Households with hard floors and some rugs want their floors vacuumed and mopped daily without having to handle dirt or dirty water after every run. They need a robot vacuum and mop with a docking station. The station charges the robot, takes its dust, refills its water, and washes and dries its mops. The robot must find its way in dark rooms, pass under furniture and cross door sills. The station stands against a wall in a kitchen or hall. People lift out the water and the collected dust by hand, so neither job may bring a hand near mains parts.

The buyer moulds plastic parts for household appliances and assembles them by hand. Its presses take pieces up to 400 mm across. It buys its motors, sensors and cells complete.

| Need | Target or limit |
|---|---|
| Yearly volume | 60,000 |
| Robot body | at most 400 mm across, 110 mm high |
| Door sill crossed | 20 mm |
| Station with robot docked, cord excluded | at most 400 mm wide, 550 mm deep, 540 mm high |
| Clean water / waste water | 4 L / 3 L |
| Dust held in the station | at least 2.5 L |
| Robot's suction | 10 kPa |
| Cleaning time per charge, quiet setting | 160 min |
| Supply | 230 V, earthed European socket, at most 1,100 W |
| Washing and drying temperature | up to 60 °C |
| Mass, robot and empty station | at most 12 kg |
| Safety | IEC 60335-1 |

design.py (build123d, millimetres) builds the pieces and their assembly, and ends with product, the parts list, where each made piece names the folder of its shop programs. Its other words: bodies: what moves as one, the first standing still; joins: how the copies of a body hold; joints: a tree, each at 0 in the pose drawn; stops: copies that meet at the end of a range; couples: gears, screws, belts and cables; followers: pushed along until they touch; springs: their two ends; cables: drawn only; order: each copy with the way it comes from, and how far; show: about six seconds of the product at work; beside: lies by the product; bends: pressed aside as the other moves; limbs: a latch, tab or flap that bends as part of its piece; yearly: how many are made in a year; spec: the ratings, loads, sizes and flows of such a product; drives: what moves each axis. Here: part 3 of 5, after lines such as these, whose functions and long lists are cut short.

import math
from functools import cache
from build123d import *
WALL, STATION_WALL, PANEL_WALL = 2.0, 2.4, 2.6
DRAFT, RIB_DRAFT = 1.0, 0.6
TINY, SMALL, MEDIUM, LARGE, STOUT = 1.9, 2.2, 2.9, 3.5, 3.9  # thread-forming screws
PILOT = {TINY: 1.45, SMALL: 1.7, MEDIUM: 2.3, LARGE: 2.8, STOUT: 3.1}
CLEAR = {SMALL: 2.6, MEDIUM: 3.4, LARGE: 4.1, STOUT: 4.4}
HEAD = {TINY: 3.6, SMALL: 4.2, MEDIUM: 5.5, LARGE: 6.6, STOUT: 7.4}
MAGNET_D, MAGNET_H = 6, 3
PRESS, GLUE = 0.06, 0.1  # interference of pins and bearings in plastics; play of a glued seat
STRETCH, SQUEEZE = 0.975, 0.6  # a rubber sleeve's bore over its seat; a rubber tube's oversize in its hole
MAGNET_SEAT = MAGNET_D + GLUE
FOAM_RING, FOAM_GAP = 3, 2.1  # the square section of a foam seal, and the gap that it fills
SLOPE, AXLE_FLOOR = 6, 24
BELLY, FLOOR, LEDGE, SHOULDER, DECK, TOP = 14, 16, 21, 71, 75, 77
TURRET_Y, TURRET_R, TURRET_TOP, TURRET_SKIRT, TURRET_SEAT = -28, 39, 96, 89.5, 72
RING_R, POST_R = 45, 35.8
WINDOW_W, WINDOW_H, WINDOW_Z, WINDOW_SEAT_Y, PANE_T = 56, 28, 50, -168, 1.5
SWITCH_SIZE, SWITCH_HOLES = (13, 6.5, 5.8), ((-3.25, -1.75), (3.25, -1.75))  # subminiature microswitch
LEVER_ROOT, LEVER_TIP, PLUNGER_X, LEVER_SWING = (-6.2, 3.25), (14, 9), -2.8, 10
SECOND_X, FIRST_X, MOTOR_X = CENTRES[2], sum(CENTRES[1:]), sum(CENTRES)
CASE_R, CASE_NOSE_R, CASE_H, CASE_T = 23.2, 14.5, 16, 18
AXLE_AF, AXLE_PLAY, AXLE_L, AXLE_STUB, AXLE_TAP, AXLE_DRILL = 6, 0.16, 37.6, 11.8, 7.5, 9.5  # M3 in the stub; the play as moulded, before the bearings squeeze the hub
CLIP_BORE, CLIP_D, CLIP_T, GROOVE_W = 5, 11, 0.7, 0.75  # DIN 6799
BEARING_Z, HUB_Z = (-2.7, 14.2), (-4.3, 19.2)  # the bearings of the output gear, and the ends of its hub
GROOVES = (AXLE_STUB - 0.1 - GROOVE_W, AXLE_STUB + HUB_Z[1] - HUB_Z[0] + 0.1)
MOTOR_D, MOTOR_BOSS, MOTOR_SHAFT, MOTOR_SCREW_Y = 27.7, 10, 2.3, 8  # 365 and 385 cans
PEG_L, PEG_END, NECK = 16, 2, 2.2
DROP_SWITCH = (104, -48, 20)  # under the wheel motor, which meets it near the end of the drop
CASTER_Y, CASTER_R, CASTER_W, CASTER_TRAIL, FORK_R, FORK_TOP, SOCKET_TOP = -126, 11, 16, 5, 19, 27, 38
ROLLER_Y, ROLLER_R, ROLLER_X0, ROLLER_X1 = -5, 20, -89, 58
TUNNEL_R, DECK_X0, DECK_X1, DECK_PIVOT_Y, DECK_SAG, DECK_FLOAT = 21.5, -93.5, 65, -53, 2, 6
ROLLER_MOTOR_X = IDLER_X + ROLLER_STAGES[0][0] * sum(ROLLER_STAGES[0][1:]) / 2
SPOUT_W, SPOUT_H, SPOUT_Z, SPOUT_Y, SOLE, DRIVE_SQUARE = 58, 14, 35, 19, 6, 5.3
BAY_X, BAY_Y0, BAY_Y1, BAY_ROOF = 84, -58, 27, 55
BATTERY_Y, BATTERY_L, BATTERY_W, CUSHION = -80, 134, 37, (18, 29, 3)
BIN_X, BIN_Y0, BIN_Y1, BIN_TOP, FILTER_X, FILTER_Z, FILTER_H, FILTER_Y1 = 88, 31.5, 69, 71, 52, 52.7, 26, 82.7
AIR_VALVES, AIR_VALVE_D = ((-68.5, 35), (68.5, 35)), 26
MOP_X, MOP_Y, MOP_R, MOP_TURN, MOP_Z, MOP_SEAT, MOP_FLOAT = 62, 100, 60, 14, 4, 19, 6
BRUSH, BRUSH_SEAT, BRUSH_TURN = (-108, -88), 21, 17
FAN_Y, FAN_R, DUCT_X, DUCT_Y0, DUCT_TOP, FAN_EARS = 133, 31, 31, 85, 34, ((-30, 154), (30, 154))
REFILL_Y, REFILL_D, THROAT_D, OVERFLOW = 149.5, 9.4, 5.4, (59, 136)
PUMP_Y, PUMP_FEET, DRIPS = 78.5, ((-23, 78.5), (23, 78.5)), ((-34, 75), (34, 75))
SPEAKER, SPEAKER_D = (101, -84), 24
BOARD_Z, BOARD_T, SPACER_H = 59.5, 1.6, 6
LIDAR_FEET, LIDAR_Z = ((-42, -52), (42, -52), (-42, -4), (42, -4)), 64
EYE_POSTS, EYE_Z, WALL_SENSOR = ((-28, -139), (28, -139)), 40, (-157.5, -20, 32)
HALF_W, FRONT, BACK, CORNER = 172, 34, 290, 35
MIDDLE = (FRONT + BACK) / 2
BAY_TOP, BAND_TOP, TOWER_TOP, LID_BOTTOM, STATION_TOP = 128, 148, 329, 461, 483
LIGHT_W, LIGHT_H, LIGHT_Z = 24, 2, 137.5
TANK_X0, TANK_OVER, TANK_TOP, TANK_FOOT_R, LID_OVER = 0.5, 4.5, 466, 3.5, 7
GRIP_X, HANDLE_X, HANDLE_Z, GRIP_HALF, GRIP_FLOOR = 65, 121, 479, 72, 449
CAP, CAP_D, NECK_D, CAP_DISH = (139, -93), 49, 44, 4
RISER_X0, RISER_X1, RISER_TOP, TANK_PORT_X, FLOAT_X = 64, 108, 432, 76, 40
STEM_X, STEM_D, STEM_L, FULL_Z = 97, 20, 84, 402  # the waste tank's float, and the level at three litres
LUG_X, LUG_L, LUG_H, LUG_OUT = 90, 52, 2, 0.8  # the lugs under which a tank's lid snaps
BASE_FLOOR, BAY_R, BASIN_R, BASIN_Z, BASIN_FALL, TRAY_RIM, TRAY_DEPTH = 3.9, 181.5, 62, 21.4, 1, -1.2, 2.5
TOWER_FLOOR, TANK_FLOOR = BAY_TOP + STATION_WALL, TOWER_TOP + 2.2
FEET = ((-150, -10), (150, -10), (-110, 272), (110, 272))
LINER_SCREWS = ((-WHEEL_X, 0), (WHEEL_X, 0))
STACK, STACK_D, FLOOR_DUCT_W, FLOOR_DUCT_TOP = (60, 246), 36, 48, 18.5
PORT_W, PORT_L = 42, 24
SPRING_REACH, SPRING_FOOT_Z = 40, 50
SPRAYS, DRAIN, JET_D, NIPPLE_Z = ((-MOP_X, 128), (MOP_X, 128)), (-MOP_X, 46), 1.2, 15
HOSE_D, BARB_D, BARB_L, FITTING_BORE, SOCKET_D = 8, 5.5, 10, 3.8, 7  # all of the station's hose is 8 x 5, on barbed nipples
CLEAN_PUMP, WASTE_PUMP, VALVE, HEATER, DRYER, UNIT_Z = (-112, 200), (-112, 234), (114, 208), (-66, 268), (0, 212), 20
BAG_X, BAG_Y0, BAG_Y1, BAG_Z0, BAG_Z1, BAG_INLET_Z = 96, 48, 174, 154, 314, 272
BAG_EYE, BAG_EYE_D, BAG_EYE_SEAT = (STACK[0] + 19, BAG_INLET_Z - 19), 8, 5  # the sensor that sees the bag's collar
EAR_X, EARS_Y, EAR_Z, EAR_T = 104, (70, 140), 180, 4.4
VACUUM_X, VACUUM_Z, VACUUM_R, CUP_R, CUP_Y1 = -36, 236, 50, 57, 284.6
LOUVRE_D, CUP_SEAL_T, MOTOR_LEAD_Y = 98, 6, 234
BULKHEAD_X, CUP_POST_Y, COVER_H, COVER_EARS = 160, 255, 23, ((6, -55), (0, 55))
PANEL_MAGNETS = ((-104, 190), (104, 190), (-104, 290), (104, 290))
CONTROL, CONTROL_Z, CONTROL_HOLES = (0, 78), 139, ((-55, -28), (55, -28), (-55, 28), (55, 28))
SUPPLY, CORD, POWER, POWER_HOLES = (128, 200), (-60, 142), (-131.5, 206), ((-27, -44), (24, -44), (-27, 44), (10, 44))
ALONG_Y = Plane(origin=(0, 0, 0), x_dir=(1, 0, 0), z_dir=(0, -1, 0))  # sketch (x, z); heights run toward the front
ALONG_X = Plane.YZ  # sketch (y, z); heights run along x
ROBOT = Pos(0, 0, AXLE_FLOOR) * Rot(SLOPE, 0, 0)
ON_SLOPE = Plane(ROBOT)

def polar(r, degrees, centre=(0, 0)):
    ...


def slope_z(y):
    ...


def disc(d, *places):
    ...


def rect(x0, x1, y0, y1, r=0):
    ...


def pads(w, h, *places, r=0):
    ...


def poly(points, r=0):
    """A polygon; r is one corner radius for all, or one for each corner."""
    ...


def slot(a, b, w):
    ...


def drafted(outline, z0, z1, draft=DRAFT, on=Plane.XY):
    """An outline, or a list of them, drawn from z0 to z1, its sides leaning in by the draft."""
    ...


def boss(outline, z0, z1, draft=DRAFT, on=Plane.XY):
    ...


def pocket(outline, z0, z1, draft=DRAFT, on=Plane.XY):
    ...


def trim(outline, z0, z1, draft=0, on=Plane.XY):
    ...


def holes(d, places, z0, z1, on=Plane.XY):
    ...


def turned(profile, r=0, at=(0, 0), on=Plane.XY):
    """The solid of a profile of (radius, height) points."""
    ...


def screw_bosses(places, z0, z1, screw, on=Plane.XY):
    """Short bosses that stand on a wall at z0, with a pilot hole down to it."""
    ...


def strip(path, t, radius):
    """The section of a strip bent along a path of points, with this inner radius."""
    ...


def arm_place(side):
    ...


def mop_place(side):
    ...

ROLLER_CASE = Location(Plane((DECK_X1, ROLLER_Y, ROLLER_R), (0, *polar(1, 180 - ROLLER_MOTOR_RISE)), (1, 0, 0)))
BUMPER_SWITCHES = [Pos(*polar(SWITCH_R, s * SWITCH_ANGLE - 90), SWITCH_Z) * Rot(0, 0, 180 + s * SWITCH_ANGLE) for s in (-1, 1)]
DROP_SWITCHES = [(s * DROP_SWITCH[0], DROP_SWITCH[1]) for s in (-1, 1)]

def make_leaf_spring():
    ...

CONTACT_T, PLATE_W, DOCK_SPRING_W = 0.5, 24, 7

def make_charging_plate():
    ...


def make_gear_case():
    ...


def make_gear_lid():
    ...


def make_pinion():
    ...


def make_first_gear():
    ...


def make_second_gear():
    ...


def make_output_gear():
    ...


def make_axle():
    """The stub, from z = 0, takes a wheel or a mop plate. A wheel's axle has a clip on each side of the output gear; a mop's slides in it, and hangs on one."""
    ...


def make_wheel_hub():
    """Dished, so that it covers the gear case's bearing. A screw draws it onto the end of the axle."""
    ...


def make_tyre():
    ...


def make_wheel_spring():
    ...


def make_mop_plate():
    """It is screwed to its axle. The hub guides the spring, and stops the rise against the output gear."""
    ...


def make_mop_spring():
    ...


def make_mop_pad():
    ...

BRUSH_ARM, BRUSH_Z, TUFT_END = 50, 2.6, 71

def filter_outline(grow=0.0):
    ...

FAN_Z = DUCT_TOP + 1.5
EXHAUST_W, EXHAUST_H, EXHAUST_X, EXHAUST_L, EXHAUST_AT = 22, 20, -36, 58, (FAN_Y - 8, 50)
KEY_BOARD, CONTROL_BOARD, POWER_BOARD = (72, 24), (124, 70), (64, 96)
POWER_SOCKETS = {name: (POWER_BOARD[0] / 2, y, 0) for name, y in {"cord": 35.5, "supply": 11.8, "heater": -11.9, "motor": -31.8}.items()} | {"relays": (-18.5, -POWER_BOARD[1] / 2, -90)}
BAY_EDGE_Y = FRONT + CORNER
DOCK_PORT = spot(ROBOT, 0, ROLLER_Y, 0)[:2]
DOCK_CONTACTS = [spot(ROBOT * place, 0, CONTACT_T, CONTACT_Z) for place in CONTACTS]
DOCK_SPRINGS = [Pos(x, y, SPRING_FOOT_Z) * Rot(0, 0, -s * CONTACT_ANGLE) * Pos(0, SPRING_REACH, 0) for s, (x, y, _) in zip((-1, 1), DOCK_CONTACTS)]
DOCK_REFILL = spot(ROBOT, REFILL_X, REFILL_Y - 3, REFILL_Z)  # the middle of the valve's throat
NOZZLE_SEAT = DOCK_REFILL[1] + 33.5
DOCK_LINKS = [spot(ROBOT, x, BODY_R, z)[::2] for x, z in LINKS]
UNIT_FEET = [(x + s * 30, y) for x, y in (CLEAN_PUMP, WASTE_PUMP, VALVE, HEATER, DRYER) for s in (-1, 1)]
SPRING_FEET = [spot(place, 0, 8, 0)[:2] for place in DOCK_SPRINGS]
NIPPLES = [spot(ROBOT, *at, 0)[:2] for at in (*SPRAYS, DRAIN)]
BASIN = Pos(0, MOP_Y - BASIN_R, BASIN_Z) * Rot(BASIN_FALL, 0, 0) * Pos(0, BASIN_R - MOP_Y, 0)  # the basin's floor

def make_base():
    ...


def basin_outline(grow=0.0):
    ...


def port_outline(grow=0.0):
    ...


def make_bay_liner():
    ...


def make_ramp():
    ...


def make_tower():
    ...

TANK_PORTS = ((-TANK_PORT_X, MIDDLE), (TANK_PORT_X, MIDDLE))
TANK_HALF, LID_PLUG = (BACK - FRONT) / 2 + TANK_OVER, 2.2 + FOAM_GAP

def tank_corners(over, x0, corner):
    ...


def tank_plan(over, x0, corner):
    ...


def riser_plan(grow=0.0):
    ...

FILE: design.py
def make_tank():
    """About the middle of the deck; the other tank is this one turned round."""
    floor = TANK_FLOOR
    with BuildPart() as room:
        boss(tank_plan(TANK_OVER - 2.2, TANK_X0 + 2.2, 2.8), TANK_TOP, floor, 0.55)
        fillet(room.faces().sort_by(Axis.Z)[0].edges(), TANK_FOOT_R - 2.2)
    with BuildPart() as tank:
        boss(tank_plan(TANK_OVER, TANK_X0, 5), TANK_TOP, TOWER_TOP, 0.55)
        fillet(tank.faces().sort_by(Axis.Z)[0].edges(), TANK_FOOT_R)
        add(room.part, mode=Mode.SUBTRACT)
        pocket(tank_plan(TANK_OVER - 1.5, TANK_X0 + 1.5, 3.5), TANK_TOP, TANK_TOP - 0.8, 45)  # lead-in for the lid's seal
        boss(pads(LUG_L, 2 * LUG_OUT, *[(LUG_X, s * TANK_HALF) for s in (-1, 1)]), TANK_TOP, TANK_TOP - LUG_H, 0)  # the lid snaps under these, and lets go when a thumb presses the wall in
        boss(riser_plan(1.3) - riser_plan(0.1), floor, floor + 1.5, 3)  # register of the riser
        boss(disc(17.6, (TANK_PORT_X, 0)), floor, floor + 6)  # seat of the valve
        holes(14.8, [(TANK_PORT_X, 0)], TOWER_TOP, TOWER_TOP + 1.5)
        holes(12 - SQUEEZE, [(TANK_PORT_X, 0)], TOWER_TOP, floor + 6)
        boss(disc(8, (FLOAT_X, 0)), floor, floor + 26, RIB_DRAFT)  # guide of the float, and socket for the deck's peg
        pocket(disc(4.8, (FLOAT_X, 0)), TOWER_TOP, floor + 15, DRAFT)
        holes(PILOT[MEDIUM], [(FLOAT_X, 0)], floor + 17, floor + 26)
    return tank.part


def grip_plan(x0, x1, inset=0.0):
    return poly([(x0, inset - GRIP_HALF), (x1 - inset, inset - GRIP_HALF), (x1 - inset, GRIP_HALF - inset), (x0, GRIP_HALF - inset)], (0, 16 - inset, 16 - inset, 0))


def skirt_gap():
    """The lid has no skirt toward the other tank."""
    return drafted(rect(-30, 8, -TANK_HALF - 0.15, TANK_HALF + 0.15), LID_BOTTOM, TANK_TOP)


def plug_corners(inset):
    """The lid's inner skirt, which carries its seal, lies at LID_PLUG inside the tank's outline."""
    return tank_corners(TANK_OVER - inset, TANK_X0 + inset, max(5 - inset, 0.5))


def plug_plan(inset):
    return poly(*plug_corners(inset))


def lug_groove(side):
    """The groove for a lug in the lid's skirt, and the lead-in under it. It runs out toward the other tank."""
    inside, y, z = TANK_HALF - 3.5, TANK_HALF + LUG_OUT + 0.15, TANK_TOP - LUG_H - 0.1
    section = [(inside, LID_BOTTOM), (y + 0.1, LID_BOTTOM), (TANK_HALF + 0.1, z - 0.5), (TANK_HALF + 0.1, z), (y, z), (y, TANK_TOP), (inside, TANK_TOP)]
    return drafted(poly([(side * y, z) for y, z in section]), -30, LUG_X + LUG_L / 2 + 1, 0, ALONG_X)


def make_tank_lid():
    crown, sill, shelf, x0 = STATION_TOP - STATION_WALL, TANK_TOP + STATION_WALL, GRIP_FLOOR + 8, TANK_X0 + LID_PLUG
    with BuildPart() as room:
        boss(tank_plan(TANK_OVER + 0.15, TANK_X0 + 2.2, 1.5), LID_BOTTOM, crown, DRAFT)
        pocket(grip_plan(-5, HANDLE_X, -STATION_WALL), STATION_TOP, TANK_TOP)
        pocket(pads(8, 1.8, *[(HALF_W + 2, y) for y in (-60, 0, 60)]) + pads(1.8, 8, *[(x, s * (BACK - FRONT + 4) / 2) for x in (24, 56, 124) for s in (-1, 1)]), STATION_TOP, TANK_TOP)  # stops on the tank's rim
    with BuildPart() as lid:
        boss(tank_plan(LID_OVER, 0.4, 3), LID_BOTTOM, STATION_TOP)
        fillet(lid.faces().sort_by(Axis.Z)[-1].edges(), 2)
        add([room.part, *skirt_gap(), *lug_groove(-1), *lug_groove(1)], mode=Mode.SUBTRACT)
        boss(plug_plan(LID_PLUG) - plug_plan(LID_PLUG + 1.2), LID_BOTTOM, crown, -RIB_DRAFT)
        boss(grip_plan(x0, HANDLE_X, -STATION_WALL + 0.3), TANK_TOP, shelf - STATION_WALL)
        boss(rect(x0 + 0.2, GRIP_X + 3, -GRIP_HALF - 1.9, GRIP_HALF + 1.9), shelf - STATION_WALL, GRIP_FLOOR - STATION_WALL)
        pocket(grip_plan(-5, HANDLE_X), STATION_TOP, sill)
        pocket(grip_plan(x0 + STATION_WALL, HANDLE_X, 0.25), sill, shelf)
        pocket(rect(x0 + 2.7, GRIP_X + 0.6, 0.6 - GRIP_HALF, GRIP_HALF - 0.6), shelf, GRIP_FLOOR)
        knuckle = drafted(rect(x0, x0 + 9, RISER_TOP - 4, GRIP_FLOOR + 6, 4.4), -GRIP_HALF, GRIP_HALF, 0, ALONG_Y)[0]
        add([knuckle & plate for plate in drafted(pads(8, 2.4, (x0 + 4.5, -30), (x0 + 4.5, 30)), GRIP_FLOOR - 1, RISER_TOP - 5, RIB_DRAFT)])
        holes(1.5, [(GRIP_X + 42, 0)], shelf - STATION_WALL, shelf)  # vent, under the handle
        boss(disc(NECK_D + 4.4, CAP), crown, crown - 10)
        pocket(disc(NECK_D, CAP), STATION_TOP, crown - 10, RIB_DRAFT)
    return lid.part


def make_tank_seal():
    with BuildPart() as seal:
        boss(plug_plan(LID_PLUG - FOAM_RING) - plug_plan(LID_PLUG), 0, FOAM_RING, 0)
    return seal.part


def make_tank_handle():
    under, leg_y = HANDLE_Z, GRIP_HALF - 4
    with BuildPart() as handle:
        boss(grip_plan(GRIP_X, HANDLE_X, 0.8), under, under + PANEL_WALL, 3)
        fillet(handle.faces().sort_by(Axis.Z)[-1].edges(), 0.8)
        boss(pads(42, 2.2, *[(GRIP_X + 23, s * leg_y) for s in (-1, 1)]), under, GRIP_FLOOR + 8, RIB_DRAFT)  # legs, welded on the lid's shelf
        boss(pads(1.5, 2 * leg_y, *[(GRIP_X + x, 0) for x in (4, 17, 30, 42)]), under, under - 7)
    return handle.part


def make_tank_cap():
    """Dished on both sides of its fin."""
    rim, plug, fin_top = CAP_D / 2, (NECK_D + SQUEEZE) / 2, 4.5
    fin = poly([(-9, -CAP_DISH - 1), (9, -CAP_DISH - 1), (4.5, fin_top), (-4.5, fin_top)], (0, 0, 1.5, 1.5))
    with BuildPart() as cap:
        boss(fin, -rim, rim, 0, ALONG_Y)
        add(turned([(0, -CAP_DISH - 1), (plug - 10, -CAP_DISH - 1), (plug - 1, 0), (rim - 2, 0.8), (rim - 5, fin_top + 1), (0, fin_top + 1)]), mode=Mode.INTERSECT)
        add(turned([(0, -CAP_DISH), (plug - 10, -CAP_DISH), (plug - 1.5, 1.5), (rim - 1.5, 1.5), (rim, 0.8), (rim, 0), (plug, 0), (plug - 0.1, -8), (plug - 1.1, -10), (plug - 2.3, -10), (plug - 2.5, -2),
                    (plug - 9.4, -CAP_DISH - 2), (0, -CAP_DISH - 2)], (0, 10, *[0] * 9, 12, 0)))
        pocket(pads(12, NECK_D - 8), -CAP_DISH - 2, fin_top - 2, 20)
    return cap.part


def float_slot():
    """The float's shaft is open from the floor up: it fills and drains with the tank, and rinses through."""
    return drafted(rect(2, 6, TANK_FLOOR - 4, FULL_Z + 18, 1.5), RISER_X1 - 4, RISER_X1 + 25, -DRAFT, ALONG_X)


def make_riser():
    """Waste water rises in one shaft, and the hood pours it out at the back. The other shaft guides the float, which lifts off its sensor at three litres."""
    floor, shaft = TANK_FLOOR, STEM_D + 0.6
    with BuildPart() as riser:
        boss(riser_plan(), floor, RISER_TOP, 0.55)
        pocket(rect(RISER_X0 + 1.8, STEM_X - shaft / 2 - 1.2, -11.2, 11.2, 3.2) + pads(shaft, shaft, (STEM_X, 0), r=3.2), floor, RISER_TOP - WALL, 0.55)
        pocket(pads(9, 14, (TANK_PORT_X + 3, 1), r=3), RISER_TOP - WALL, RISER_TOP, 0)
        add(float_slot(), mode=Mode.SUBTRACT)
    return riser.part


def make_riser_hood():
    plan = lambda inset: poly([(RISER_X0 + 8 + inset, RISER_TOP - 2 * inset), (RISER_X1 - 2 - inset, RISER_TOP - 2 * inset), (RISER_X1 - 2.5 - inset, RISER_TOP + 12 - inset), (RISER_X0 + 8.5 + inset, RISER_TOP + 12 - inset)], (0, 0, 9 - inset, 5 - inset))
    with BuildPart() as hood:
        boss(plan(0), -30, 30, 0, ALONG_Y)
        trim(rect(RISER_X0, RISER_X1 + 5, -10, 24), RISER_TOP, RISER_TOP + 15, DRAFT)
        boss(rect(RISER_X0 - 3, RISER_X0 + 10, -9, 9, 2), RISER_TOP, RISER_TOP + 3.5)
        add(drafted(plan(1.8), -30, 30, 0, ALONG_Y)[0] & drafted(rect(RISER_X0, RISER_X1 + 5, -8.2, 22.2), RISER_TOP, RISER_TOP + 15)[0], mode=Mode.SUBTRACT)
    return hood.part


# ---------------------------------------------------------------- station: inside
def make_light_guide():
    with BuildPart() as guide:
        boss(pads(LIGHT_W - 0.1, LIGHT_H - 0.1, r=0.85), 0, STATION_WALL, 0)
        boss(pads(LIGHT_W + 4, LIGHT_H + 6, (0, 1.5), r=1), 0, -2, 0)
    return guide.part


def make_wash_tray():
    """It stands on feet in the basin, so that what passes its strainer runs under it to the drain."""
    floor, under = -TRAY_DEPTH, -TRAY_DEPTH - 1.8
    ribs = [slot(polar(16, a, (s * MOP_X, MOP_Y)), polar(MOP_R - 4, a + 12, (s * MOP_X, MOP_Y)), 2) for s in (-1, 1) for a in (30, 135, 200, 320)]
    feet = disc(3.6, *[(s * x, y) for s in (-1, 1) for x, y in ((14, 60), (112, 60), (14, 150), (92, 138))])
    with BuildPart() as tray:
        boss(basin_outline(-1.2), TRAY_RIM, under, 5)
        pocket(basin_outline(-3), TRAY_RIM, floor, 5)
        boss(ribs, floor, 0, 2)  # the turning pads are scrubbed on these
        add([foot & ROBOT.inverse() * BASIN * drafted(basin_outline(), 0, 30, 0)[0] for foot in drafted(feet, under, -20)])
        pocket([disc(SOCKET_D + 1.4, *SPRAYS), pads(2, 12, *[(5 * k, DRAIN[1] + 4) for k in range(-22, 23)], r=0.9)], floor, under, 0)  # jets and strainer
    return tray.part


def dock_seal_outline(grow):
    """It follows the sole of the roller guard."""
    half = math.sqrt((TUNNEL_R + WALL / 2) ** 2 - (ROLLER_R - SOLE) ** 2) + grow
    return rect(DECK_X0 + 1.2 - grow, DECK_X1 - 1.2 + grow, ROLLER_Y - half, ROLLER_Y + half, 1.5 + grow)


def make_dock_seal():
    """A soft wall round the emptying port. It folds under the passing mops, and the suction draws the roller's mouth onto it."""
    with BuildPart() as seal:
        boss(dock_seal_outline(4.5) - dock_seal_outline(-0.7), 0, 1, 0)
        boss(dock_seal_outline(0.7) - dock_seal_outline(-0.7), 1, SOLE + 0.7, 3)
    return seal.part


def floor_duct_plan(inset=0.0):
    half, (x, y), front = FLOOR_DUCT_W / 2 - inset, STACK, DOCK_PORT[1] - PORT_L / 2 - FOAM_RING + inset
    return poly([(-half, front), (half, front), (half, y - half), (x + half, y - half), (x + half, y + half), (-half, y + half)],
                (6 - inset, 6 - inset, 6 + inset, half - 1, half - 1, half + 6))


def make_floor_duct():
    with BuildPart() as duct:
        boss(floor_duct_plan(), BASE_FLOOR, FLOOR_DUCT_TOP)
        boss(disc(STACK_D + 4.4, STACK), FLOOR_DUCT_TOP, FLOOR_DUCT_TOP + 10)
        boss(Pos(*DOCK_PORT) * port_outline(FOAM_RING - 0.3), FLOOR_DUCT_TOP, FLOOR_DUCT_TOP + 4)  # collar that presses the seal against the bay liner
        pocket(pads(2 * FLOOR_DUCT_W, 2 * PORT_L, (0, ROLLER_Y)), -STATION_WALL - FOAM_GAP, 10, 0, ON_SLOPE)
        pocket(floor_duct_plan(WALL), BASE_FLOOR, FLOOR_DUCT_TOP - WALL)
        pocket(disc(STACK_D + 0.1, STACK), FLOOR_DUCT_TOP, FLOOR_DUCT_TOP + 10, -RIB_DRAFT)
        pocket(disc(STACK_D - 4, STACK), FLOOR_DUCT_TOP, FLOOR_DUCT_TOP - WALL, 0)
        pocket(Pos(*DOCK_PORT) * port_outline(), FLOOR_DUCT_TOP - WALL, FLOOR_DUCT_TOP + 10, RIB_DRAFT)
    return duct.part


SEAL_Z = slope_z(DOCK_PORT[1]) - (STATION_WALL + FOAM_GAP) / math.cos(math.radians(SLOPE))
STACK_L = BAG_INLET_Z - STACK_D / 2 - 2 - FLOOR_DUCT_TOP


def make_port_seal():
    with BuildPart() as seal:
        boss(port_outline(FOAM_RING) - port_outline(), 0, FOAM_RING, 0)
    return seal.part


def make_dust_pipe():
    with BuildPart() as pipe:
        boss(disc(STACK_D) - disc(STACK_D - 4), 0, STACK_L, 0)
    return pipe.part


def dock_spring_path():
    reach, rise = 0.65 - SPRING_REACH, DOCK_CONTACTS[0][2] - SPRING_FOOT_Z + 3
    return [(14, CONTACT_T / 2), (0, CONTACT_T / 2), (0, rise), (reach, rise), (reach, rise - 6)]


def make_dock_contact():
    with BuildPart() as contact:
        boss(strip(dock_spring_path(), CONTACT_T, 1), -DOCK_SPRING_W / 2, DOCK_SPRING_W / 2, 0, ALONG_X)
        holes(CLEAR[MEDIUM], [(0, 8)], -1, 1)
    return contact.part


NOZZLE_L = 12  # behind its seat


def make_refill_nozzle():
    """Its flange seats on z = 0. The cone finds the funnel of the robot's refill valve, and seals in its throat."""
    throat = DOCK_REFILL[1] - NOZZLE_SEAT
    with BuildPart() as nozzle:
        add(turned([(1.4, throat - 3.5), (2.2, throat - 3.5), (THROAT_D / 2 + 0.3, throat - 1.5), (THROAT_D / 2 + 0.4, throat + 2), (5, -14), (5, 0), (7, 0), (7, 2), (4.6, 2), (4.4, NOZZLE_L),
                    (2.5, NOZZLE_L), (2.5, NOZZLE_L - BARB_L), (1.7, NOZZLE_L - BARB_L - 1)]))
    return nozzle.part


def bag_section(inset=0.0):
    return rect(inset - BAG_X, BAG_X - inset, BAG_Z0 + inset, BAG_Z1 - inset, 10 - inset)


BAG_INLET, VACUUM = (STACK[0], BAG_INLET_Z), (VACUUM_X, VACUUM_Z)
CUP_SCREWS = [polar(CUP_R + 7, a, VACUUM) for a in (60, 120, 240, 300)]
CUP_Y0, ELBOW_Y = BAG_Y1 + 10, STACK[1] - STACK_D / 2 - 2


def ear_holes():
    return drafted(disc(CLEAR[LARGE], *[(s * EAR_X, y) for s in (-1, 1) for y in EARS_Y]), EAR_Z - EAR_T, EAR_Z + EAR_T, 0)


def make_bag_chamber():
    inside, z0, z1 = BAG_Y1 - STATION_WALL, TOWER_FLOOR + 1, TOWER_TOP - STATION_WALL - 8.4
    with BuildPart() as chamber:
        boss(bag_section(), -BAG_Y0, -BAG_Y1, RIB_DRAFT, ALONG_Y)
        # A bulkhead keeps the hand that changes the bag away from the mains
        boss(rect(-BULKHEAD_X, BULKHEAD_X, z0, z1, 2) - pads(CONTROL_BOARD[0] + 4, 30, (0, z0), r=2), -BAG_Y0, -BAG_Y0 - STATION_WALL, 0, ALONG_Y)
        boss(pads(2.2, z1 - z0 - 5, *[(s * (BULKHEAD_X - 1.1), (z0 + z1) / 2) for s in (-1, 1)]), -BAG_Y0 - STATION_WALL, -BAY_EDGE_Y - 5, RIB_DRAFT, ALONG_Y)
        boss(disc(MAGNET_D + 3.6, *PANEL_MAGNETS), -BAG_Y0, -BAG_Y0 - MAGNET_H - 1.6, DRAFT, ALONG_Y)
        boss([rect(s * (BAG_X - 3), s * (EAR_X + 7), EAR_Z - EAR_T / 2, EAR_Z + EAR_T / 2) for s in (-1, 1)], -BAG_Y0 - STATION_WALL, -EARS_Y[1] - 7, RIB_DRAFT, ALONG_Y)  # screwed down from above, after the board under it is wired
        add(ear_holes(), mode=Mode.SUBTRACT)
        pocket(bag_section(STATION_WALL), -BAG_Y0, -inside, RIB_DRAFT, ALONG_Y)
        pocket(bag_section(STATION_WALL - 0.9), -BAG_Y0, -BAG_Y0 - 1, 45, ALONG_Y)  # lead-in for the door's gasket
        pocket(pads(5, 90, *[(VACUUM_X + 8 * k, VACUUM_Z) for k in range(-3, 4)]) & disc(62, VACUUM), -BAG_Y1, -inside + 1, 0, ALONG_Y)  # grille before the motor
        boss(pads(1.6, BAG_Z1 - BAG_Z0 - 5, *[(VACUUM_X + 8 * k + 4, (BAG_Z0 + BAG_Z1) / 2) for k in range(-4, 4)]), -inside, -inside + 4.6, DRAFT, ALONG_Y)  # keep the bag off the grille
        boss(disc(2 * CUP_R, VACUUM) - disc(2 * CUP_R - 2 * STATION_WALL, VACUUM), -BAG_Y1, -CUP_Y0, DRAFT, ALONG_Y)
        screw_bosses(CUP_SCREWS, -BAG_Y1, -CUP_Y0, LARGE, ALONG_Y)
        boss(disc(STACK_D, BAG_INLET), -ELBOW_Y, -BAG_Y1, -RIB_DRAFT, ALONG_Y)
        boss(disc(STACK_D + 1, BAG_INLET), -inside, -inside + 14, DRAFT, ALONG_Y)
        pocket(disc(STACK_D - 4, BAG_INLET), -ELBOW_Y, -inside + 14, -RIB_DRAFT, ALONG_Y)
        boss(disc(BAG_EYE_D + 3.6, BAG_EYE), -BAG_Y1, -inside - BAG_EYE_SEAT, DRAFT, ALONG_Y)
        holes(BAG_EYE_D + GLUE, [BAG_EYE], -inside, -inside - BAG_EYE_SEAT, ALONG_Y)
        holes(MAGNET_SEAT, PANEL_MAGNETS, -BAG_Y0, -BAG_Y0 - MAGNET_H, ALONG_Y)
    return chamber.part


DOOR_PLUG = STATION_WALL + FOAM_GAP


def make_bag_door():
    """Its gasket holds it in the chamber's mouth; ribs carry the suction."""
    middle = (BAG_Z0 + BAG_Z1) / 2
    cells = pads(22.4, 20.4, *[(24 * i + 12, middle + 22 * j) for i in range(-4, 4) for j in range(-3, 4)]) & bag_section(DOOR_PLUG + 1.6)
    with BuildPart() as door:
        boss(bag_section(-2.4), -BAG_Y0, -BAG_Y0 + STATION_WALL, 0, ALONG_Y)
        boss(bag_section(DOOR_PLUG), -BAG_Y0, -BAG_Y0 - 7.5, RIB_DRAFT, ALONG_Y)
        pocket(cells, -BAG_Y0, -BAG_Y0 - 7.5, -RIB_DRAFT, ALONG_Y)
        boss(pads(70, 2, (0, BAG_Z1 - 16), r=0.8), -BAG_Y0 + STATION_WALL, -BAG_Y0 + 12, DRAFT, ALONG_Y)  # grip
    return door.part


def make_door_gasket():
    with BuildPart() as gasket:
        boss(bag_section(DOOR_PLUG - FOAM_RING) - bag_section(DOOR_PLUG), 0, FOAM_RING, 0)
    return gasket.part


VACUUM_Y, VACUUM_L, VACUUM_TAIL_R = BAG_Y1 + 4, 98, 30
CUP_END = Pos(0, 0, CUP_Y1 - CUP_Y0) * Rot(-RIB_DRAFT, 0, 0)  # it leans with the tower's wall


def lead_hole():
    return drafted(disc(4, (0, MOTOR_LEAD_Y - CUP_Y0)), -CUP_R + 6, -CUP_R - 25, 0, ALONG_Y)


def make_motor_cup():
    length = CUP_Y1 - CUP_Y0
    with BuildPart() as cup:
        boss(disc(2 * CUP_R), 0, length + 1)
        pocket(disc(3 * CUP_R), 0, 3, 0, Plane(CUP_END))
        boss([slot((0, 0), polar(CUP_R + 7, a), 10) for a in (60, 120, 240, 300)], 0, STATION_WALL, 0)
        pocket(disc(2 * CUP_R - 2 * STATION_WALL), 0, length - STATION_WALL)
        boss(disc(2 * VACUUM_TAIL_R + 10.6) - disc(2 * VACUUM_TAIL_R + 6), length - STATION_WALL, length - 18)
        pocket([disc(11.5, *[polar(42.5, 22.5 * k) for k in range(16)]), disc(40), disc(CLEAR[LARGE], *[polar(CUP_R + 7, a) for a in (60, 120, 240, 300)])], -1, length + 1, 0)
        add(lead_hole(), mode=Mode.SUBTRACT)
    return cup.part


def make_cup_seal():
    """It leads the motor's exhaust straight into the louvres, away from the mains."""
    with BuildPart() as seal:
        boss(disc(LOUVRE_D + 2 * CUP_SEAL_T) - disc(LOUVRE_D), 0, CUP_SEAL_T, 0)
    return seal.part


def make_front_mount():
    """The cup's screws press the motor onto its bead."""
    bore = VACUUM_R - SQUEEZE / 2
    with BuildPart() as mount:
        add(turned([(34, 0), (CUP_R - STATION_WALL, 0), (CUP_R - STATION_WALL, 9.5), (bore, 9.5), (bore, 4), (43.2, 4), (42.4, 4.8), (41.6, 4.8), (40.8, 4), (34, 4)]))
    return mount.part


def make_rear_mount():
    pad = CUP_Y1 - STATION_WALL - VACUUM_Y - VACUUM_L
    with BuildPart() as mount:
        add(turned([(22, 0), (VACUUM_TAIL_R + 3, 0), (VACUUM_TAIL_R + 3.2, 15), (VACUUM_TAIL_R - SQUEEZE / 2, 15), (VACUUM_TAIL_R - SQUEEZE / 2, pad), (22, pad)]))
    return mount.part


def make_station_board():
    with BuildPart() as board:
        boss(pads(*CONTROL_BOARD, r=3) - disc(3.2, *CONTROL_HOLES), 0, BOARD_T, 0)
    return board.part


def make_power_board():
    with BuildPart() as board:
        boss(pads(*POWER_BOARD, r=3) - disc(3.2, *POWER_HOLES), 0, BOARD_T, 0)
    return board.part


def cover_windows():
    """The leads enter low, under the hood's walls."""
    return drafted([rect(POWER_BOARD[0] / 2 - 3, POWER_BOARD[0], -38, 44), pads(12, 10, POWER_SOCKETS["relays"][:2])], 0, 9.5, 3)


def make_power_cover():
    """A closed hood over the mains, screwed on by its ears once the leads are clamped."""
    plan = lambda grow: pads(POWER_BOARD[0] + 2 * grow, POWER_BOARD[1] + 2 * grow, r=3 + grow)
    with BuildPart() as cover:
        boss(plan(2.4), 0, COVER_H)
        boss([slot(ear, (ear[0], 0), 8) for ear in COVER_EARS], 0, WALL, 0)
        pocket(plan(0.6), 0, COVER_H - 1.8)
        holes(CLEAR[MEDIUM], COVER_EARS, 0, WALL)
        add(cover_windows(), mode=Mode.SUBTRACT)
    return cover.part


# ---------------------------------------------------------------- bought parts, to their sizes
def round_part(profile):
    with BuildPart() as part:
        add(turned(profile))
    return part.part


@cache
def make_screw(d, length):
    """A pan head screw that forms its own thread."""
    r, high = HEAD[d] / 2, 0.83 * d
    with BuildPart() as screw:
        add(turned([(0, -length), (0.1 * d, -length), (d / 2, 0.8 * d - length), (d / 2, 0), (r, 0), (r, 0.55 * high), (0.65 * r, high), (0, high)]))
        pocket(pads(d, 0.25 * d) + pads(0.25 * d, d), high, 0.4 * high, 0)
    return screw.part


@cache
def make_machine_screw(d, length, head, high):
    with BuildPart() as screw:
        add(turned([(0, -length), (0.4 * d, -length), (d / 2, 0.12 * d - length), (d / 2, 0), (head / 2, 0), (head / 2, 0.45 * high), (0.3 * head, high), (0, high)]))
        pocket(pads(d, 0.25 * d) + pads(0.25 * d, d), high, 0.4 * high, 0)
    return screw.part


@cache
def make_ring(bore, outside, length):
    return round_part([(bore / 2, 0), (outside / 2, 0), (outside / 2, length), (bore / 2, length)])


@cache
def make_pin(d, length):
    return round_part([(0, 0), (d / 2 - 0.2, 0), (d / 2, 0.2), (d / 2, length - 0.2), (d / 2 - 0.2, length), (0, length)])


def make_clip():
    with BuildPart() as clip:
        boss(disc(CLIP_D) - disc(CLIP_BORE) - poly([(0, 0), polar(CLIP_D, -35), polar(CLIP_D, 35)]) - rect(0, CLIP_D, -2.05, 2.05), 0, CLIP_T, 0)
    return clip.part


def make_spring_peg():
    """A grooved anchor pin, drawn over its ridges; the middle of its neck is the origin."""
    r, neck = (PILOT[STOUT] + PRESS) / 2, 0.7
    return round_part([(0, PEG_END - PEG_L), (r - 0.2, PEG_END - PEG_L), (r, PEG_END - PEG_L + 0.2), (r, -neck), (NECK / 2, -neck), (NECK / 2, neck), (r, neck), (r, PEG_END), (0, PEG_END)])


def make_motor(length, encoder):
    """A can motor, its face on z = 0; the encoder's board and magnet disc sit behind it."""
    r = MOTOR_D / 2
    with BuildPart() as motor:
        add(turned([(MOTOR_SHAFT / 2 + 0.02, WALL), (MOTOR_BOSS / 2, WALL), (MOTOR_BOSS / 2, 0), (r - 0.8, 0), (r, -0.8), (r, 4 - length), (r - 0.5, 4 - length), (r - 0.5, -length), (0, -length), (0, -3), (MOTOR_SHAFT / 2 + 0.02, -3)]))
        holes(2.5, [(0, -MOTOR_SCREW_Y), (0, MOTOR_SCREW_Y)], 0, -3.5)
        if encoder:
            boss(disc(MOTOR_D - 2), -length, -length - 1.2, 0)
            boss(disc(13) + pads(4, 12, (9.5, 0)), -length - 1.2, -length - 4.2, 0)
        else:
            boss(disc(MOTOR_BOSS) + pads(0.5, 2.8, (-9, 0), (9, 0)), -length, -length - 3, 0)
    return motor.part


def make_motor_shaft(reach):
    return round_part([(0, -2.9), (MOTOR_SHAFT / 2, -2.9), (MOTOR_SHAFT / 2, reach - 0.2), (MOTOR_SHAFT / 2 - 0.2, reach), (0, reach)])


def make_brush_motor():
    with BuildPart() as motor:
        add(turned([(2.03, -2.4), (3.5, -2.4), (3.5, 0), (12.5, 0), (12.5, 17), (12.2, 17), (12.2, 35), (4, 35), (4, 36.5), (0, 36.5), (0, 4), (2.03, 4)]))
        holes(3, [(-8.5, 0), (8.5, 0)], 0, 5)
    return motor.part


def make_brush_shaft():
    with BuildPart() as shaft:
        boss(disc(4), 3.9, -11.4, 0)
        pocket(rect(1.5, 3, -2, 2), -3, -11.4, 0)
        holes(2, [(0, 0)], -11.4, -5.4)
    return shaft.part


def make_tuft():
    with BuildPart() as tuft:
        boss(rect(BRUSH_ARM - 10, BRUSH_ARM + 1, -1.15, 1.15), BRUSH_Z + 0.3, BRUSH_Z + 2.6, 0)
        loft([Plane.YZ.offset(x) * pads(w, h, (y, z), r=0.7) for x, y, z, w, h in ((BRUSH_ARM + 0.5, 0, BRUSH_Z + 1.45, 2.2, 2.2), (BRUSH_ARM + 11, 0.5, 2.6, 4.5, 2.2), (TUFT_END, -2, 1.05, 8, 2))])
    return tuft.part


def make_lidar_base():
    with BuildPart() as base:
        boss(disc(74) + slot((0, 0), (48, 0), 28), BAY_ROOF + WALL + 0.6, LIDAR_Z + 3.5, 0)  # bearing, belt and its motor
        boss([slot((x, y - TURRET_Y), (0, 0), 8) for x, y in LIDAR_FEET], LIDAR_Z, LIDAR_Z + 1.6, 0)
        holes(3.2, [(x, y - TURRET_Y) for x, y in LIDAR_FEET], LIDAR_Z, LIDAR_Z + 2)
        holes(25.1, [(0, 0)], LIDAR_Z - 4, LIDAR_Z + 4)
    return base.part


def make_lidar_head():
    with BuildPart() as head:
        add(turned([(0, LIDAR_Z - 3.9), (12.5, LIDAR_Z - 3.9), (12.5, LIDAR_Z + 4), (POST_R - 4.2, LIDAR_Z + 4), (POST_R - 4.2, TURRET_SKIRT), (POST_R - 6, TURRET_SKIRT + 2), (0, TURRET_SKIRT + 2)]))
        holes(8, [(-10, TOP + 6.5), (10, TOP + 6.5)], POST_R - 10, POST_R, ALONG_Y)  # laser and lens
    return head.part


def make_fan():
    (y, z), bore = EXHAUST_AT, (EXHAUST_W - 3 - GLUE, EXHAUST_H - 3 - GLUE)
    ears = [(x, y - FAN_Y) for x, y in FAN_EARS]
    with BuildPart() as fan:
        add(turned([(0, FAN_Z), (FAN_R - 2, FAN_Z), (FAN_R, FAN_Z + 2), (FAN_R, FAN_Z + 24), (20, FAN_Z + 25), (20, FAN_Z + 31), (0, FAN_Z + 31)]))
        boss([slot(ear, (0, 0), 8) for ear in ears], FAN_Z, FAN_Z + 2, 0)
        boss(pads(*bore, (y - FAN_Y, z)), -15, EXHAUST_X - 8, 0, ALONG_X)
        boss(pads(EXHAUST_W, EXHAUST_H, (y - FAN_Y, z)), EXHAUST_X + 1.5, EXHAUST_X, 0, ALONG_X)
        add([turned([(0, FAN_Z), (13, FAN_Z), (13, FAN_Z + 3), (FAN_R - 1.5, FAN_Z + 3), (FAN_R - 1.5, FAN_Z + 22), (1.53, FAN_Z + 22), (1.53, FAN_Z + 29), (0, FAN_Z + 29)]),
             *drafted(pads(bore[0] - 2.4, bore[1] - 2.4, (y - FAN_Y, z)), -15, EXHAUST_X - 8, 0, ALONG_X), *drafted(disc(3.2, *ears), FAN_Z, FAN_Z + 2, 0)], mode=Mode.SUBTRACT)
    return fan.part


def impeller(r, z0, z1, shaft_end, shaft_d):
    with BuildPart() as wheel:
        add(turned([(0, z1 - 1.5), (r, z1 - 1.5), (r, z1), (shaft_d / 2, z1), (shaft_d / 2, shaft_end), (0, shaft_end)]))
        boss([poly([polar(0.35 * r, a), polar(r - 0.5, a + 45), polar(r - 0.5, a + 48), polar(0.35 * r, a + 9)]) for a in range(0, 360, 40)], z1 - 1.5, z0, 0)
    return wheel.part


def make_fan_impeller():
    return impeller(FAN_R - 6, FAN_Z + 4, FAN_Z + 21, FAN_Z + 28.9, 3)


def make_battery():
    with BuildPart() as pack:
        boss(pads(BATTERY_W, BATTERY_W, r=9), -BATTERY_L / 2, BATTERY_L / 2, 0, ALONG_X)
    return pack.part


def make_battery_pad():
    with BuildPart() as pad:
        boss(pads(*CUSHION[:2], r=2), 0, CUSHION[2], 0)
    return pad.part


def make_filter():
    with BuildPart() as cassette:
        boss(filter_outline(), -BIN_Y1, -BIN_Y1 - 8, RIB_DRAFT, ALONG_Y)
        pocket(pads(1.6, FILTER_H - 4, *[(4 * k, FILTER_Z) for k in range(-12, 13)]), -BIN_Y1, -BIN_Y1 - 7, 0, ALONG_Y)  # pleats
    return cassette.part


def make_dosing_pump():
    z = FLOOR + 7
    with BuildPart() as pump:
        boss(pads(2 * PUMP_FEET[1][0] + 6, 8, r=2) - disc(2.4, *[(x, 0) for x, _ in PUMP_FEET]), z, z + 1.2, 0)
        boss(pads(11.6, 12, (0, z + 7), r=4), -13, 13, 0, ALONG_X)
        boss(disc(2.6, (-3, z + 9), (1, z + 9)), 0, 17, 0, ALONG_X)
        boss(disc(2.6, (-3, z + 9)), 0, -17, 0, ALONG_X)
    return pump.part


def make_speaker():
    return round_part([(0, -1), (SPEAKER_D / 2 - 2, -1), (SPEAKER_D / 2 - 2, 0), (SPEAKER_D / 2, 0), (SPEAKER_D / 2, -2.5), (7, -3.5), (7, -5), (0, -5)])


def make_switch():
    with BuildPart() as switch:
        boss(pads(*SWITCH_SIZE[:2]) - disc(2.1, *SWITCH_HOLES), 0, SWITCH_SIZE[2], 0)
        pocket(pads(2.4, 3.4, (PLUNGER_X, LEVER_ROOT[1])), 1.2, 4.6, 0)
    return switch.part


def make_switch_lever():
    """The hinged lever of a microswitch, with the plunger that the switch's spring holds against it."""
    knee, (x, y) = (LEVER_ROOT[0], LEVER_ROOT[1] + 1.35), LEVER_TIP
    over_plunger = knee[1] + (y - knee[1]) * (PLUNGER_X - knee[0]) / (x - knee[0])
    with BuildPart() as lever:
        boss(strip([LEVER_ROOT, knee, (x, y), (x + 2, y - 0.4)], 0.3, 0.4), 1, 4.8, 0)
        boss(slot((PLUNGER_X, LEVER_ROOT[1]), (PLUNGER_X, over_plunger - 0.55), 1.2), 1.5, 4.3, 0)
    return lever.part


def make_cliff_sensor():
    """It clips into a cut-out of 14 x 8 from above."""
    with BuildPart() as sensor:
        boss(pads(13.8, 7.8), BELLY - 1.2, FLOOR, 0)
        boss(pads(16, 9), FLOOR, FLOOR + 8, 0)
        boss([poly([(s * 6.5, BELLY - 1.2), (s * 6.9, BELLY - 1.2), (s * 7.45, BELLY - 0.05), (s * 6.5, BELLY - 0.05)]) for s in (-1, 1)], -1.5, 1.5, 0, ALONG_Y)
        pocket(pads(1, 9, (-5.6, 0), (5.6, 0)), BELLY - 2, FLOOR + 6, 0)
        holes(3.4, [(-2.4, 0), (2.4, 0)], BELLY - 2, BELLY)
    return sensor.part


def make_obstacle_module():
    with BuildPart() as module:
        boss(pads(52, 22, (0, WINDOW_Z), r=3), 149, 159, 0, ALONG_Y)
        boss([slot((x, y), (x * 0.8, -152), 7) for x, y in EYE_POSTS], EYE_Z, EYE_Z + WALL, 0)
        holes(3.2, EYE_POSTS, EYE_Z, EYE_Z + WALL)
        holes(7, [(x, WINDOW_Z) for x in (-18, 0, 18)], 157.5, 159, ALONG_Y)  # two line lasers and the camera
    return module.part


def make_wall_sensor():
    x, y, z = WALL_SENSOR
    with BuildPart() as sensor:
        boss(poly([(x + 3, -26), (x + 3, -56), (x + 1, -56), (x - 7, -26)]), z, z + 27, 0)
        boss(slot((x, y), (x, y - 9), 7) - disc(3.2, (x, y)), z, z + WALL, 0)
    return sensor.part


def make_infrared_eye(d):
    return round_part([(0, 0), (d / 2, 0), (d / 2, 5), (d / 2 + 1, 5), (d / 2 + 1, 8), (0, 8)])


def make_refill_valve():
    """A duckbill behind a funnel; the station's nozzle enters its throat."""
    r = REFILL_D / 2
    return round_part([(r + 0.6, -2), (r + 1.8, -2), (r + 1.8, 0), (r, 0), (r, 8), (0.6, 12.5), (0.2, 12.5), (0.2, 11), (THROAT_D / 2, 7.5), (THROAT_D / 2, 1.5)])


def make_air_valve():
    """An umbrella on the inside of the bin's cover, with a bead on its stem. It stays shut against the robot's own fan."""
    r = AIR_VALVE_D / 2
    return round_part([(0, 2.8), (3, 2.7), (r, 1.2), (r, 0), (1.6, 0), (1.6, -WALL), (2.3, -WALL), (1.6, -WALL - 1), (0, -WALL - 1)])


@cache
def make_inline_plug(w, h, length):
    """A keyed wire-to-wire plug in its socket, along z."""
    with BuildPart() as pair:
        boss(pads(w, h, r=0.8), 0, 0.6 * length, 0)
        boss(pads(w - 1.6, h - 1.6, r=0.5), 0.6 * length, length, 0)
        boss(pads(3, 1.6, (0, h / 2)), 0.4 * length, 0.9 * length, 0)  # latch
    return pair.part


def make_tank_valve():
    return round_part([(3.15, 0), (7.3, 0), (7.3, 1.5), (6, 1.5), (6, 8.2), (6.6, 8.2), (5.4, 9.6), (3.15, 9.6)])


def footed(reach):
    """The foot plate of a unit, with two screw holes."""
    boss(slot((-reach, 0), (reach, 0), 9) - disc(4, (-reach, 0), (reach, 0)), 0, WALL, 0)


def barbs(*tips):
    """Hose nipples, each pointing along the z of the place of its tip."""
    r = BARB_D / 2
    add([tip * turned([(0, -BARB_L - 2), (r, -BARB_L - 2), (r, -3), (r + 0.4, -3), (r - 0.3, 0), (0, 0)]) for tip in tips])

PUMP_PORTS = [Pos(x, 0, 76) for x in (-7, 7)]  # inlet, outlet
VALVE_PORTS = [Pos(-18, 0, 39) * Rot(0, -90, 0), Pos(0, 0, 56), Pos(18, 0, 39) * Rot(0, 90, 0)]  # inlet, refill, heater
HEATER_PORTS = [Pos(32, -8, z) * Rot(0, 90, 0) for z in (48, 62, 76)]  # two outlets, and the inlet
ELBOW_PORT = Pos(0, 15, -4.5) * Rot(-90, 0, 0) * Rot(0, 0, 90)


def make_station_pump():
    with BuildPart() as pump:
        footed(30)
        boss(pads(30, 28, r=5), WALL, 8, 0)
        boss(disc(MOTOR_D), 8, 44, 0)
        boss(pads(30, 30, r=6), 44, 66, 0)
        barbs(*PUMP_PORTS)
    return pump.part


def make_diverter_valve():
    with BuildPart() as valve:
        footed(30)
        boss(pads(22, 20, r=2), WALL, 32, 0)
        boss(disc(16), 32, 46, 0)
        barbs(*VALVE_PORTS)
    return valve.part


def make_water_heater():
    with BuildPart() as heater:
        footed(30)
        boss(pads(44, 24, r=4), WALL, 84, 0)
        barbs(*HEATER_PORTS)
        boss(disc(16, (0, 50)), 12, 17, 0, ALONG_Y)  # thermostat
    return heater.part


def make_hose_elbow():
    """A socket with a barbed nipple."""
    with BuildPart() as elbow:
        boss(disc(SOCKET_D + 2.6), 3.4, -8.5, 0)
        barbs(ELBOW_PORT)
        add(drafted(disc(SOCKET_D + 0.04), 3.4, 0, 0) + drafted(disc(FITTING_BORE + 0.4), 0, -6.6, 0) + [ELBOW_PORT * drafted(disc(FITTING_BORE), 0, -15, 0)[0]], mode=Mode.SUBTRACT)
    return elbow.part


def make_hose_connector():
    """Its outer tip is on z = 0."""
    with BuildPart() as connector:
        barbs(Location(), Pos(0, 0, -2 * BARB_L) * Rot(180, 0, 0))
        holes(FITTING_BORE - 0.6, [(0, 0)], -2 * BARB_L, 0)
    return connector.part


def make_hose_clip():
    with BuildPart() as clip:
        boss(disc(HOSE_D + 1.4) + pads(1, 3, (-1.2, HOSE_D / 2 + 1.5), (1.2, HOSE_D / 2 + 1.5)) - disc(HOSE_D), -8.5, -3.5, 0)
    return clip.part


def make_dryer():
    with BuildPart() as dryer:
        footed(30)
        boss(pads(48, 42, r=4), WALL, 44, 0)
        boss(pads(38, 8, (0, 53 - UNIT_Z), r=2.5), 20, DRYER[1] - BAY_R - 2, 0, ALONG_Y)
        pocket(pads(35, 5, (0, 53 - UNIT_Z), r=1), 0, DRYER[1] - BAY_R, 0, ALONG_Y)
        holes(32, [(0, 0)], 28, 44)
    return dryer.part


def make_supply():
    with BuildPart() as supply:
        footed(56)
        boss(pads(99, 30), WALL, WALL + 97, 0)
    return supply.part


def make_cord_bush():
    return round_part([(3.3, -6), (5.2, -6), (6.1, -2.6), (5.55, -2.6), (5.55, 0), (7, 0), (7, 3), (3.3, 4)])


def make_plug():
    with BuildPart() as plug:
        add(turned([(0, 0), (18.3, 0), (18.3, 20), (13, 36), (5, 44), (4.5, 58), (0, 58)]))
        boss(disc(4.8, (-9.5, 0), (9.5, 0)), 0, -19, 0)
    return plug.part


def make_vacuum_motor():
    with BuildPart() as motor:
        add(turned([(16, 0), (VACUUM_R, 0), (VACUUM_R, 36), (VACUUM_TAIL_R + 6, 44), (VACUUM_TAIL_R, 46), (VACUUM_TAIL_R, VACUUM_L), (0, VACUUM_L), (0, VACUUM_L - 6), (4.04, VACUUM_L - 6), (4.04, 82), (18.5, 82), (18.5, 42), (4.04, 42), (4.04, 30),
                    (VACUUM_R - 1, 30), (VACUUM_R - 1, 1), (16, 1)]))
        holes(8, [polar(42, 45 * k) for k in range(8)], 29, 46)  # outlets
    return motor.part


def make_vacuum_impeller():
    with BuildPart() as rotor:
        add(impeller(VACUUM_R - 6, 3, 16, VACUUM_L - 6.1, 8))
        boss(disc(36), 44, 80, 0)  # armature
    return rotor.part


def make_elbow():
    r, reach, socket = STACK_D / 2, STACK_D / 2 + 2, 16
    with BuildPart() as elbow:
        add([*drafted(disc(2 * r + 5), 0, -reach - socket, 0), *drafted(disc(2 * r + 5), 0, reach + socket, 0, ALONG_Y), *drafted(pads(2 * r + 6, 2 * r + 6, r=10), -r - 3, r + 3, 0, ALONG_X)])
        add([*drafted(disc(2 * r - 4), r - 4, -reach, 0), *drafted(disc(2 * r - 5), 0, reach, 0, ALONG_Y), *drafted(disc(2 * r + 0.1), -reach, -reach - socket, 0),
             *drafted(disc(2 * r + 0.1), reach, reach + socket, -RIB_DRAFT, ALONG_Y)], mode=Mode.SUBTRACT)
    return elbow.part


def make_dust_bag():
    inside = BAG_Y1 - STATION_WALL
    with BuildPart() as bag:
        boss(bag_section(4), -BAG_Y0 - 8, -inside + 5, 0, ALONG_Y)
        pocket(bag_section(4.6), -BAG_Y0 - 8.6, -inside + 5.6, 0, ALONG_Y)
        boss(pads(54, 54, BAG_INLET, r=4), -inside + 5, -inside + 3, 0, ALONG_Y)  # card collar
        holes(STRETCH * (STACK_D + 0.9), [BAG_INLET], -inside, -inside + 7, ALONG_Y)
    return bag.part


def make_level_sensor():
    with BuildPart() as sensor:
        boss(pads(14, 6, r=1), 0, -4, 0)
    return sensor.part


def make_stem_float():
    """The magnet is in its foot."""
    foot, head = STEM_D / 2, STEM_D / 2 - 0.8
    return round_part([(0, 0), (foot - 1, 0), (foot, 1), (foot, 5), (2, 7), (2, STEM_L - 24), (head, STEM_L - 21), (head, STEM_L - 2), (head - 2, STEM_L), (0, STEM_L)])


def make_basin_sensor():
    with BuildPart() as sensor:
        boss(pads(18, 9, (0, 4.5), r=1), 0, -4, 0, ALONG_Y)
    return sensor.part


# ---------------------------------------------------------------- places
SIDES = (-1, 1)  # the robot's right, which is toward -x, and its left
FLIP, TO_FRONT, TO_BACK, TO_LEFT, TO_RIGHT = Rot(180, 0, 0), Rot(90, 0, 0), Rot(-90, 0, 0), Rot(0, -90, 0), Rot(0, 90, 0)
ARMS = [ROBOT * arm_place(s) for s in SIDES]
MOPS = [ROBOT * mop_place(s) for s in SIDES]
GEARBOXES = ARMS + MOPS
MOP_PLATES = [mop * Pos(0, 0, MOP_SEAT + CASE_T) * FLIP for mop in MOPS]
ROLLER_BOX = ROBOT * ROLLER_CASE
ROLLER = ROBOT * Pos(0, ROLLER_Y, ROLLER_R) * TO_RIGHT
CASTER = ROBOT * Pos(0, CASTER_Y, 0)
SIDE_BRUSH = ROBOT * Pos(*BRUSH, 0) * Rot(0, 0, -90 - BRUSH_TURN)
TANKS = [Pos(0, MIDDLE, 0) * Rot(0, 0, a) for a in (180, 0)]  # clean, waste
VACUUM_AXIS = Pos(VACUUM_X, 0, VACUUM_Z) * TO_BACK
SWITCH_PLACES = [ROBOT * place for place in BUMPER_SWITCHES] + [ROBOT * Pos(*at, DROP_SWITCH[2]) * Rot(0, 0, turn) * TO_FRONT * Pos(0, 0, -SWITCH_SIZE[2] / 2) for at, turn in zip(DROP_SWITCHES, (180, 0))]
AXLES = [arm * Pos(0, 0, HUB_Z[0] - AXLE_STUB) for arm in ARMS] + [mop * Pos(0, 0, HUB_Z[1] + AXLE_STUB) * FLIP for mop in MOPS]
CLIP_Z = [HUB_Z[0] - AXLE_STUB + z + (GROOVE_W - CLIP_T) / 2 for z in GROOVES]
UNIT_TOP, MAINS_Z = UNIT_Z + WALL, CONTROL_Z + 2
ELBOWS = [Pos(*at, NIPPLE_Z) for at in NIPPLES] + [Pos(*at, TOWER_TOP - STATION_WALL - 4) * Rot(0, 0, turn) for at, turn in zip(TANK_PORTS, (-55, 55))]  # jets, drain, tanks
NOZZLE = Pos(DOCK_REFILL[0], NOZZLE_SEAT, DOCK_REFILL[2]) * TO_BACK
CONNECTOR = NOZZLE * Pos(0, 0, NOZZLE_L + BARB_L)
clean_in, clean_out, waste_in, waste_out = (Pos(*at, UNIT_Z) * port for at in (CLEAN_PUMP, WASTE_PUMP) for port in PUMP_PORTS)
valve_in, valve_refill, valve_heater = (Pos(*VALVE, UNIT_Z) * port for port in VALVE_PORTS)
heater_right, heater_left, heater_in = (Pos(*HEATER, UNIT_Z) * port for port in HEATER_PORTS)
right_jet, left_jet, drain, clean_tank, waste_tank = (elbow * ELBOW_PORT for elbow in ELBOWS)
HOSES = {"clean tank": (clean_tank, clean_in), "waste tank": (waste_tank, waste_out), "valve": (clean_out, valve_in), "refill": (valve_refill, CONNECTOR), "heater": (valve_heater, heater_in),
         "right jet": (right_jet, heater_right), "left jet": (left_jet, heater_left), "drain": (drain, waste_in)}
BASIN_SENSOR = BASIN * Pos(-42, MOP_Y + BASIN_R + 2.2, -STATION_WALL) * Rot(-3, 0, 0) * Pos(0, 0, STATION_WALL)
LEVEL_PLUG = Pos(100, MIDDLE + 22, TOWER_TOP - STATION_WALL - 2.5) * TO_BACK
BAG_SENSOR = Pos(BAG_EYE[0], BAG_Y1 - STATION_WALL, BAG_EYE[1]) * TO_BACK
LEVEL_SENSORS = ((-FLOAT_X, 9), (STEM_X, 0))
PLUG, CORD_D, CORD_LOOP = (CORD[0] + 100, BACK + 45, 18.3), 6.5, [(-60, 335, 56), (-60, 331, 110), (-60, 298, CORD[1])]


def down(places, z, frame=ROBOT):
    """Places of screws that are driven downward, their heads at z."""
    return [frame * Pos(x, y, z) for x, y in places]


def up(places, z, frame=ROBOT):
    return [place * FLIP for place in down(places, z, frame)]


if __name__ == "__main__":
    HERE = Location()
    gear_case, gear_lid, pinion, axle = make_gear_case(), make_gear_lid(), make_pinion(), make_axle()
    first_gear, second_gear, output_gear = make_first_gear(), make_second_gear(), make_output_gear()
    wheel_motor, mop_motor, motor_shaft = make_motor(32.6, True), make_motor(32.6, False), make_motor_shaft(8)
    hub, tyre, spring, leaf, charging_plate = make_wheel_hub(), make_tyre(), make_wheel_spring(), make_leaf_spring(), make_charging_plate()
    mop_plate, mop_pad, mop_spring, tuft, battery_pad = make_mop_plate(), make_mop_pad(), make_mop_spring(), make_tuft(), make_battery_pad()
    switch, lever, cliff_sensor, level_sensor = make_switch(), make_switch_lever(), make_cliff_sensor(), make_level_sensor()
    tank, tank_lid, tank_handle, tank_cap, tank_valve = make_tank(), make_tank_lid(), make_tank_handle(), make_tank_cap(), make_tank_valve()
    dock_contact, station_pump, clip, air_valve = make_dock_contact(), make_station_pump(), make_clip(), make_air_valve()
    hose_elbow, hose_clip, tank_seal = make_hose_elbow(), make_hose_clip(), make_tank_seal()
    well_plug = round_part([(0, -6), (5.4, -6), (5.7, -0.2), (0, -0.2)])
    bearings = [box * Pos(0, 0, z) for box in GEARBOXES for z in BEARING_Z] + [ROLLER_BOX * Pos(0, 0, BEARING_Z[0])]
    motors = [box * Pos(MOTOR_X, 0, 0) for box in GEARBOXES] + [ROLLER_BOX * Pos(ROLLER_MOTOR_X, 0, 0)]
    magnet, washer, foot = make_pin(MAGNET_D, MAGNET_H), make_ring(3.2, 9, 0.8), round_part([(0, 0), (6, 0), (5.05, -1.5), (0, -1.5)])
    assembly = Compound(children=[
        HERE * make_base(),  # Base-1
        *[place * foot for place in down(FEET, BASE_FLOOR - STATION_WALL, HERE)],  # Foot
        HERE * make_floor_duct(),  # Floor duct-1
        HERE * make_bay_liner(),  # Bay liner-1
        *[place * make_screw(LARGE, 9.5) for place in up(LINER_SCREWS, 9, HERE)],  # Liner screw
        *[place * hose_elbow for place in ELBOWS],  # Hose elbow
        *[tip * hose_clip for ends in HOSES.values() for tip in ends],  # Hose clip
        BASIN_SENSOR * make_basin_sensor(),  # Basin sensor-1
        ROBOT * make_dock_seal(),  # Dock seal-1
        Pos(*DOCK_PORT, SEAL_Z) * Rot(SLOPE, 0, 0) * make_port_seal(),  # Port seal-1
        ROBOT * make_wash_tray(),  # Wash tray-1
        HERE * make_ramp(),  # Ramp-1
        *[place * dock_contact for place in DOCK_SPRINGS],  # Dock contact
        *[place * make_screw(MEDIUM, 9.5) for place in down(SPRING_FEET, SPRING_FOOT_Z + CONTACT_T, HERE)],  # Dock contact screw
        NOZZLE * make_refill_nozzle(),  # Refill nozzle-1
        CONNECTOR * make_hose_connector(),  # Hose connector-1
        Pos(DOCK_LINKS[0][0], BAY_R - 3.1, DOCK_LINKS[0][1]) * TO_BACK * make_infrared_eye(10),  # Beacon-1
        Pos(DOCK_LINKS[1][0], BAY_R - 3.1, DOCK_LINKS[1][1]) * TO_BACK * make_infrared_eye(10),  # Station receiver-1
        *[Pos(*at, UNIT_Z) * station_pump for at in (CLEAN_PUMP, WASTE_PUMP)],  # Station pump
        Pos(*VALVE, UNIT_Z) * make_diverter_valve(),  # Diverter valve-1
        Pos(*HEATER, UNIT_Z) * make_water_heater(),  # Water heater-1
        Pos(*DRYER, UNIT_Z) * make_dryer(),  # Dryer-1
        *[place * make_screw(LARGE, 9.5) for place in down(UNIT_FEET, UNIT_TOP, HERE)],  # Unit screw
        HERE * make_tower(),  # Tower-1
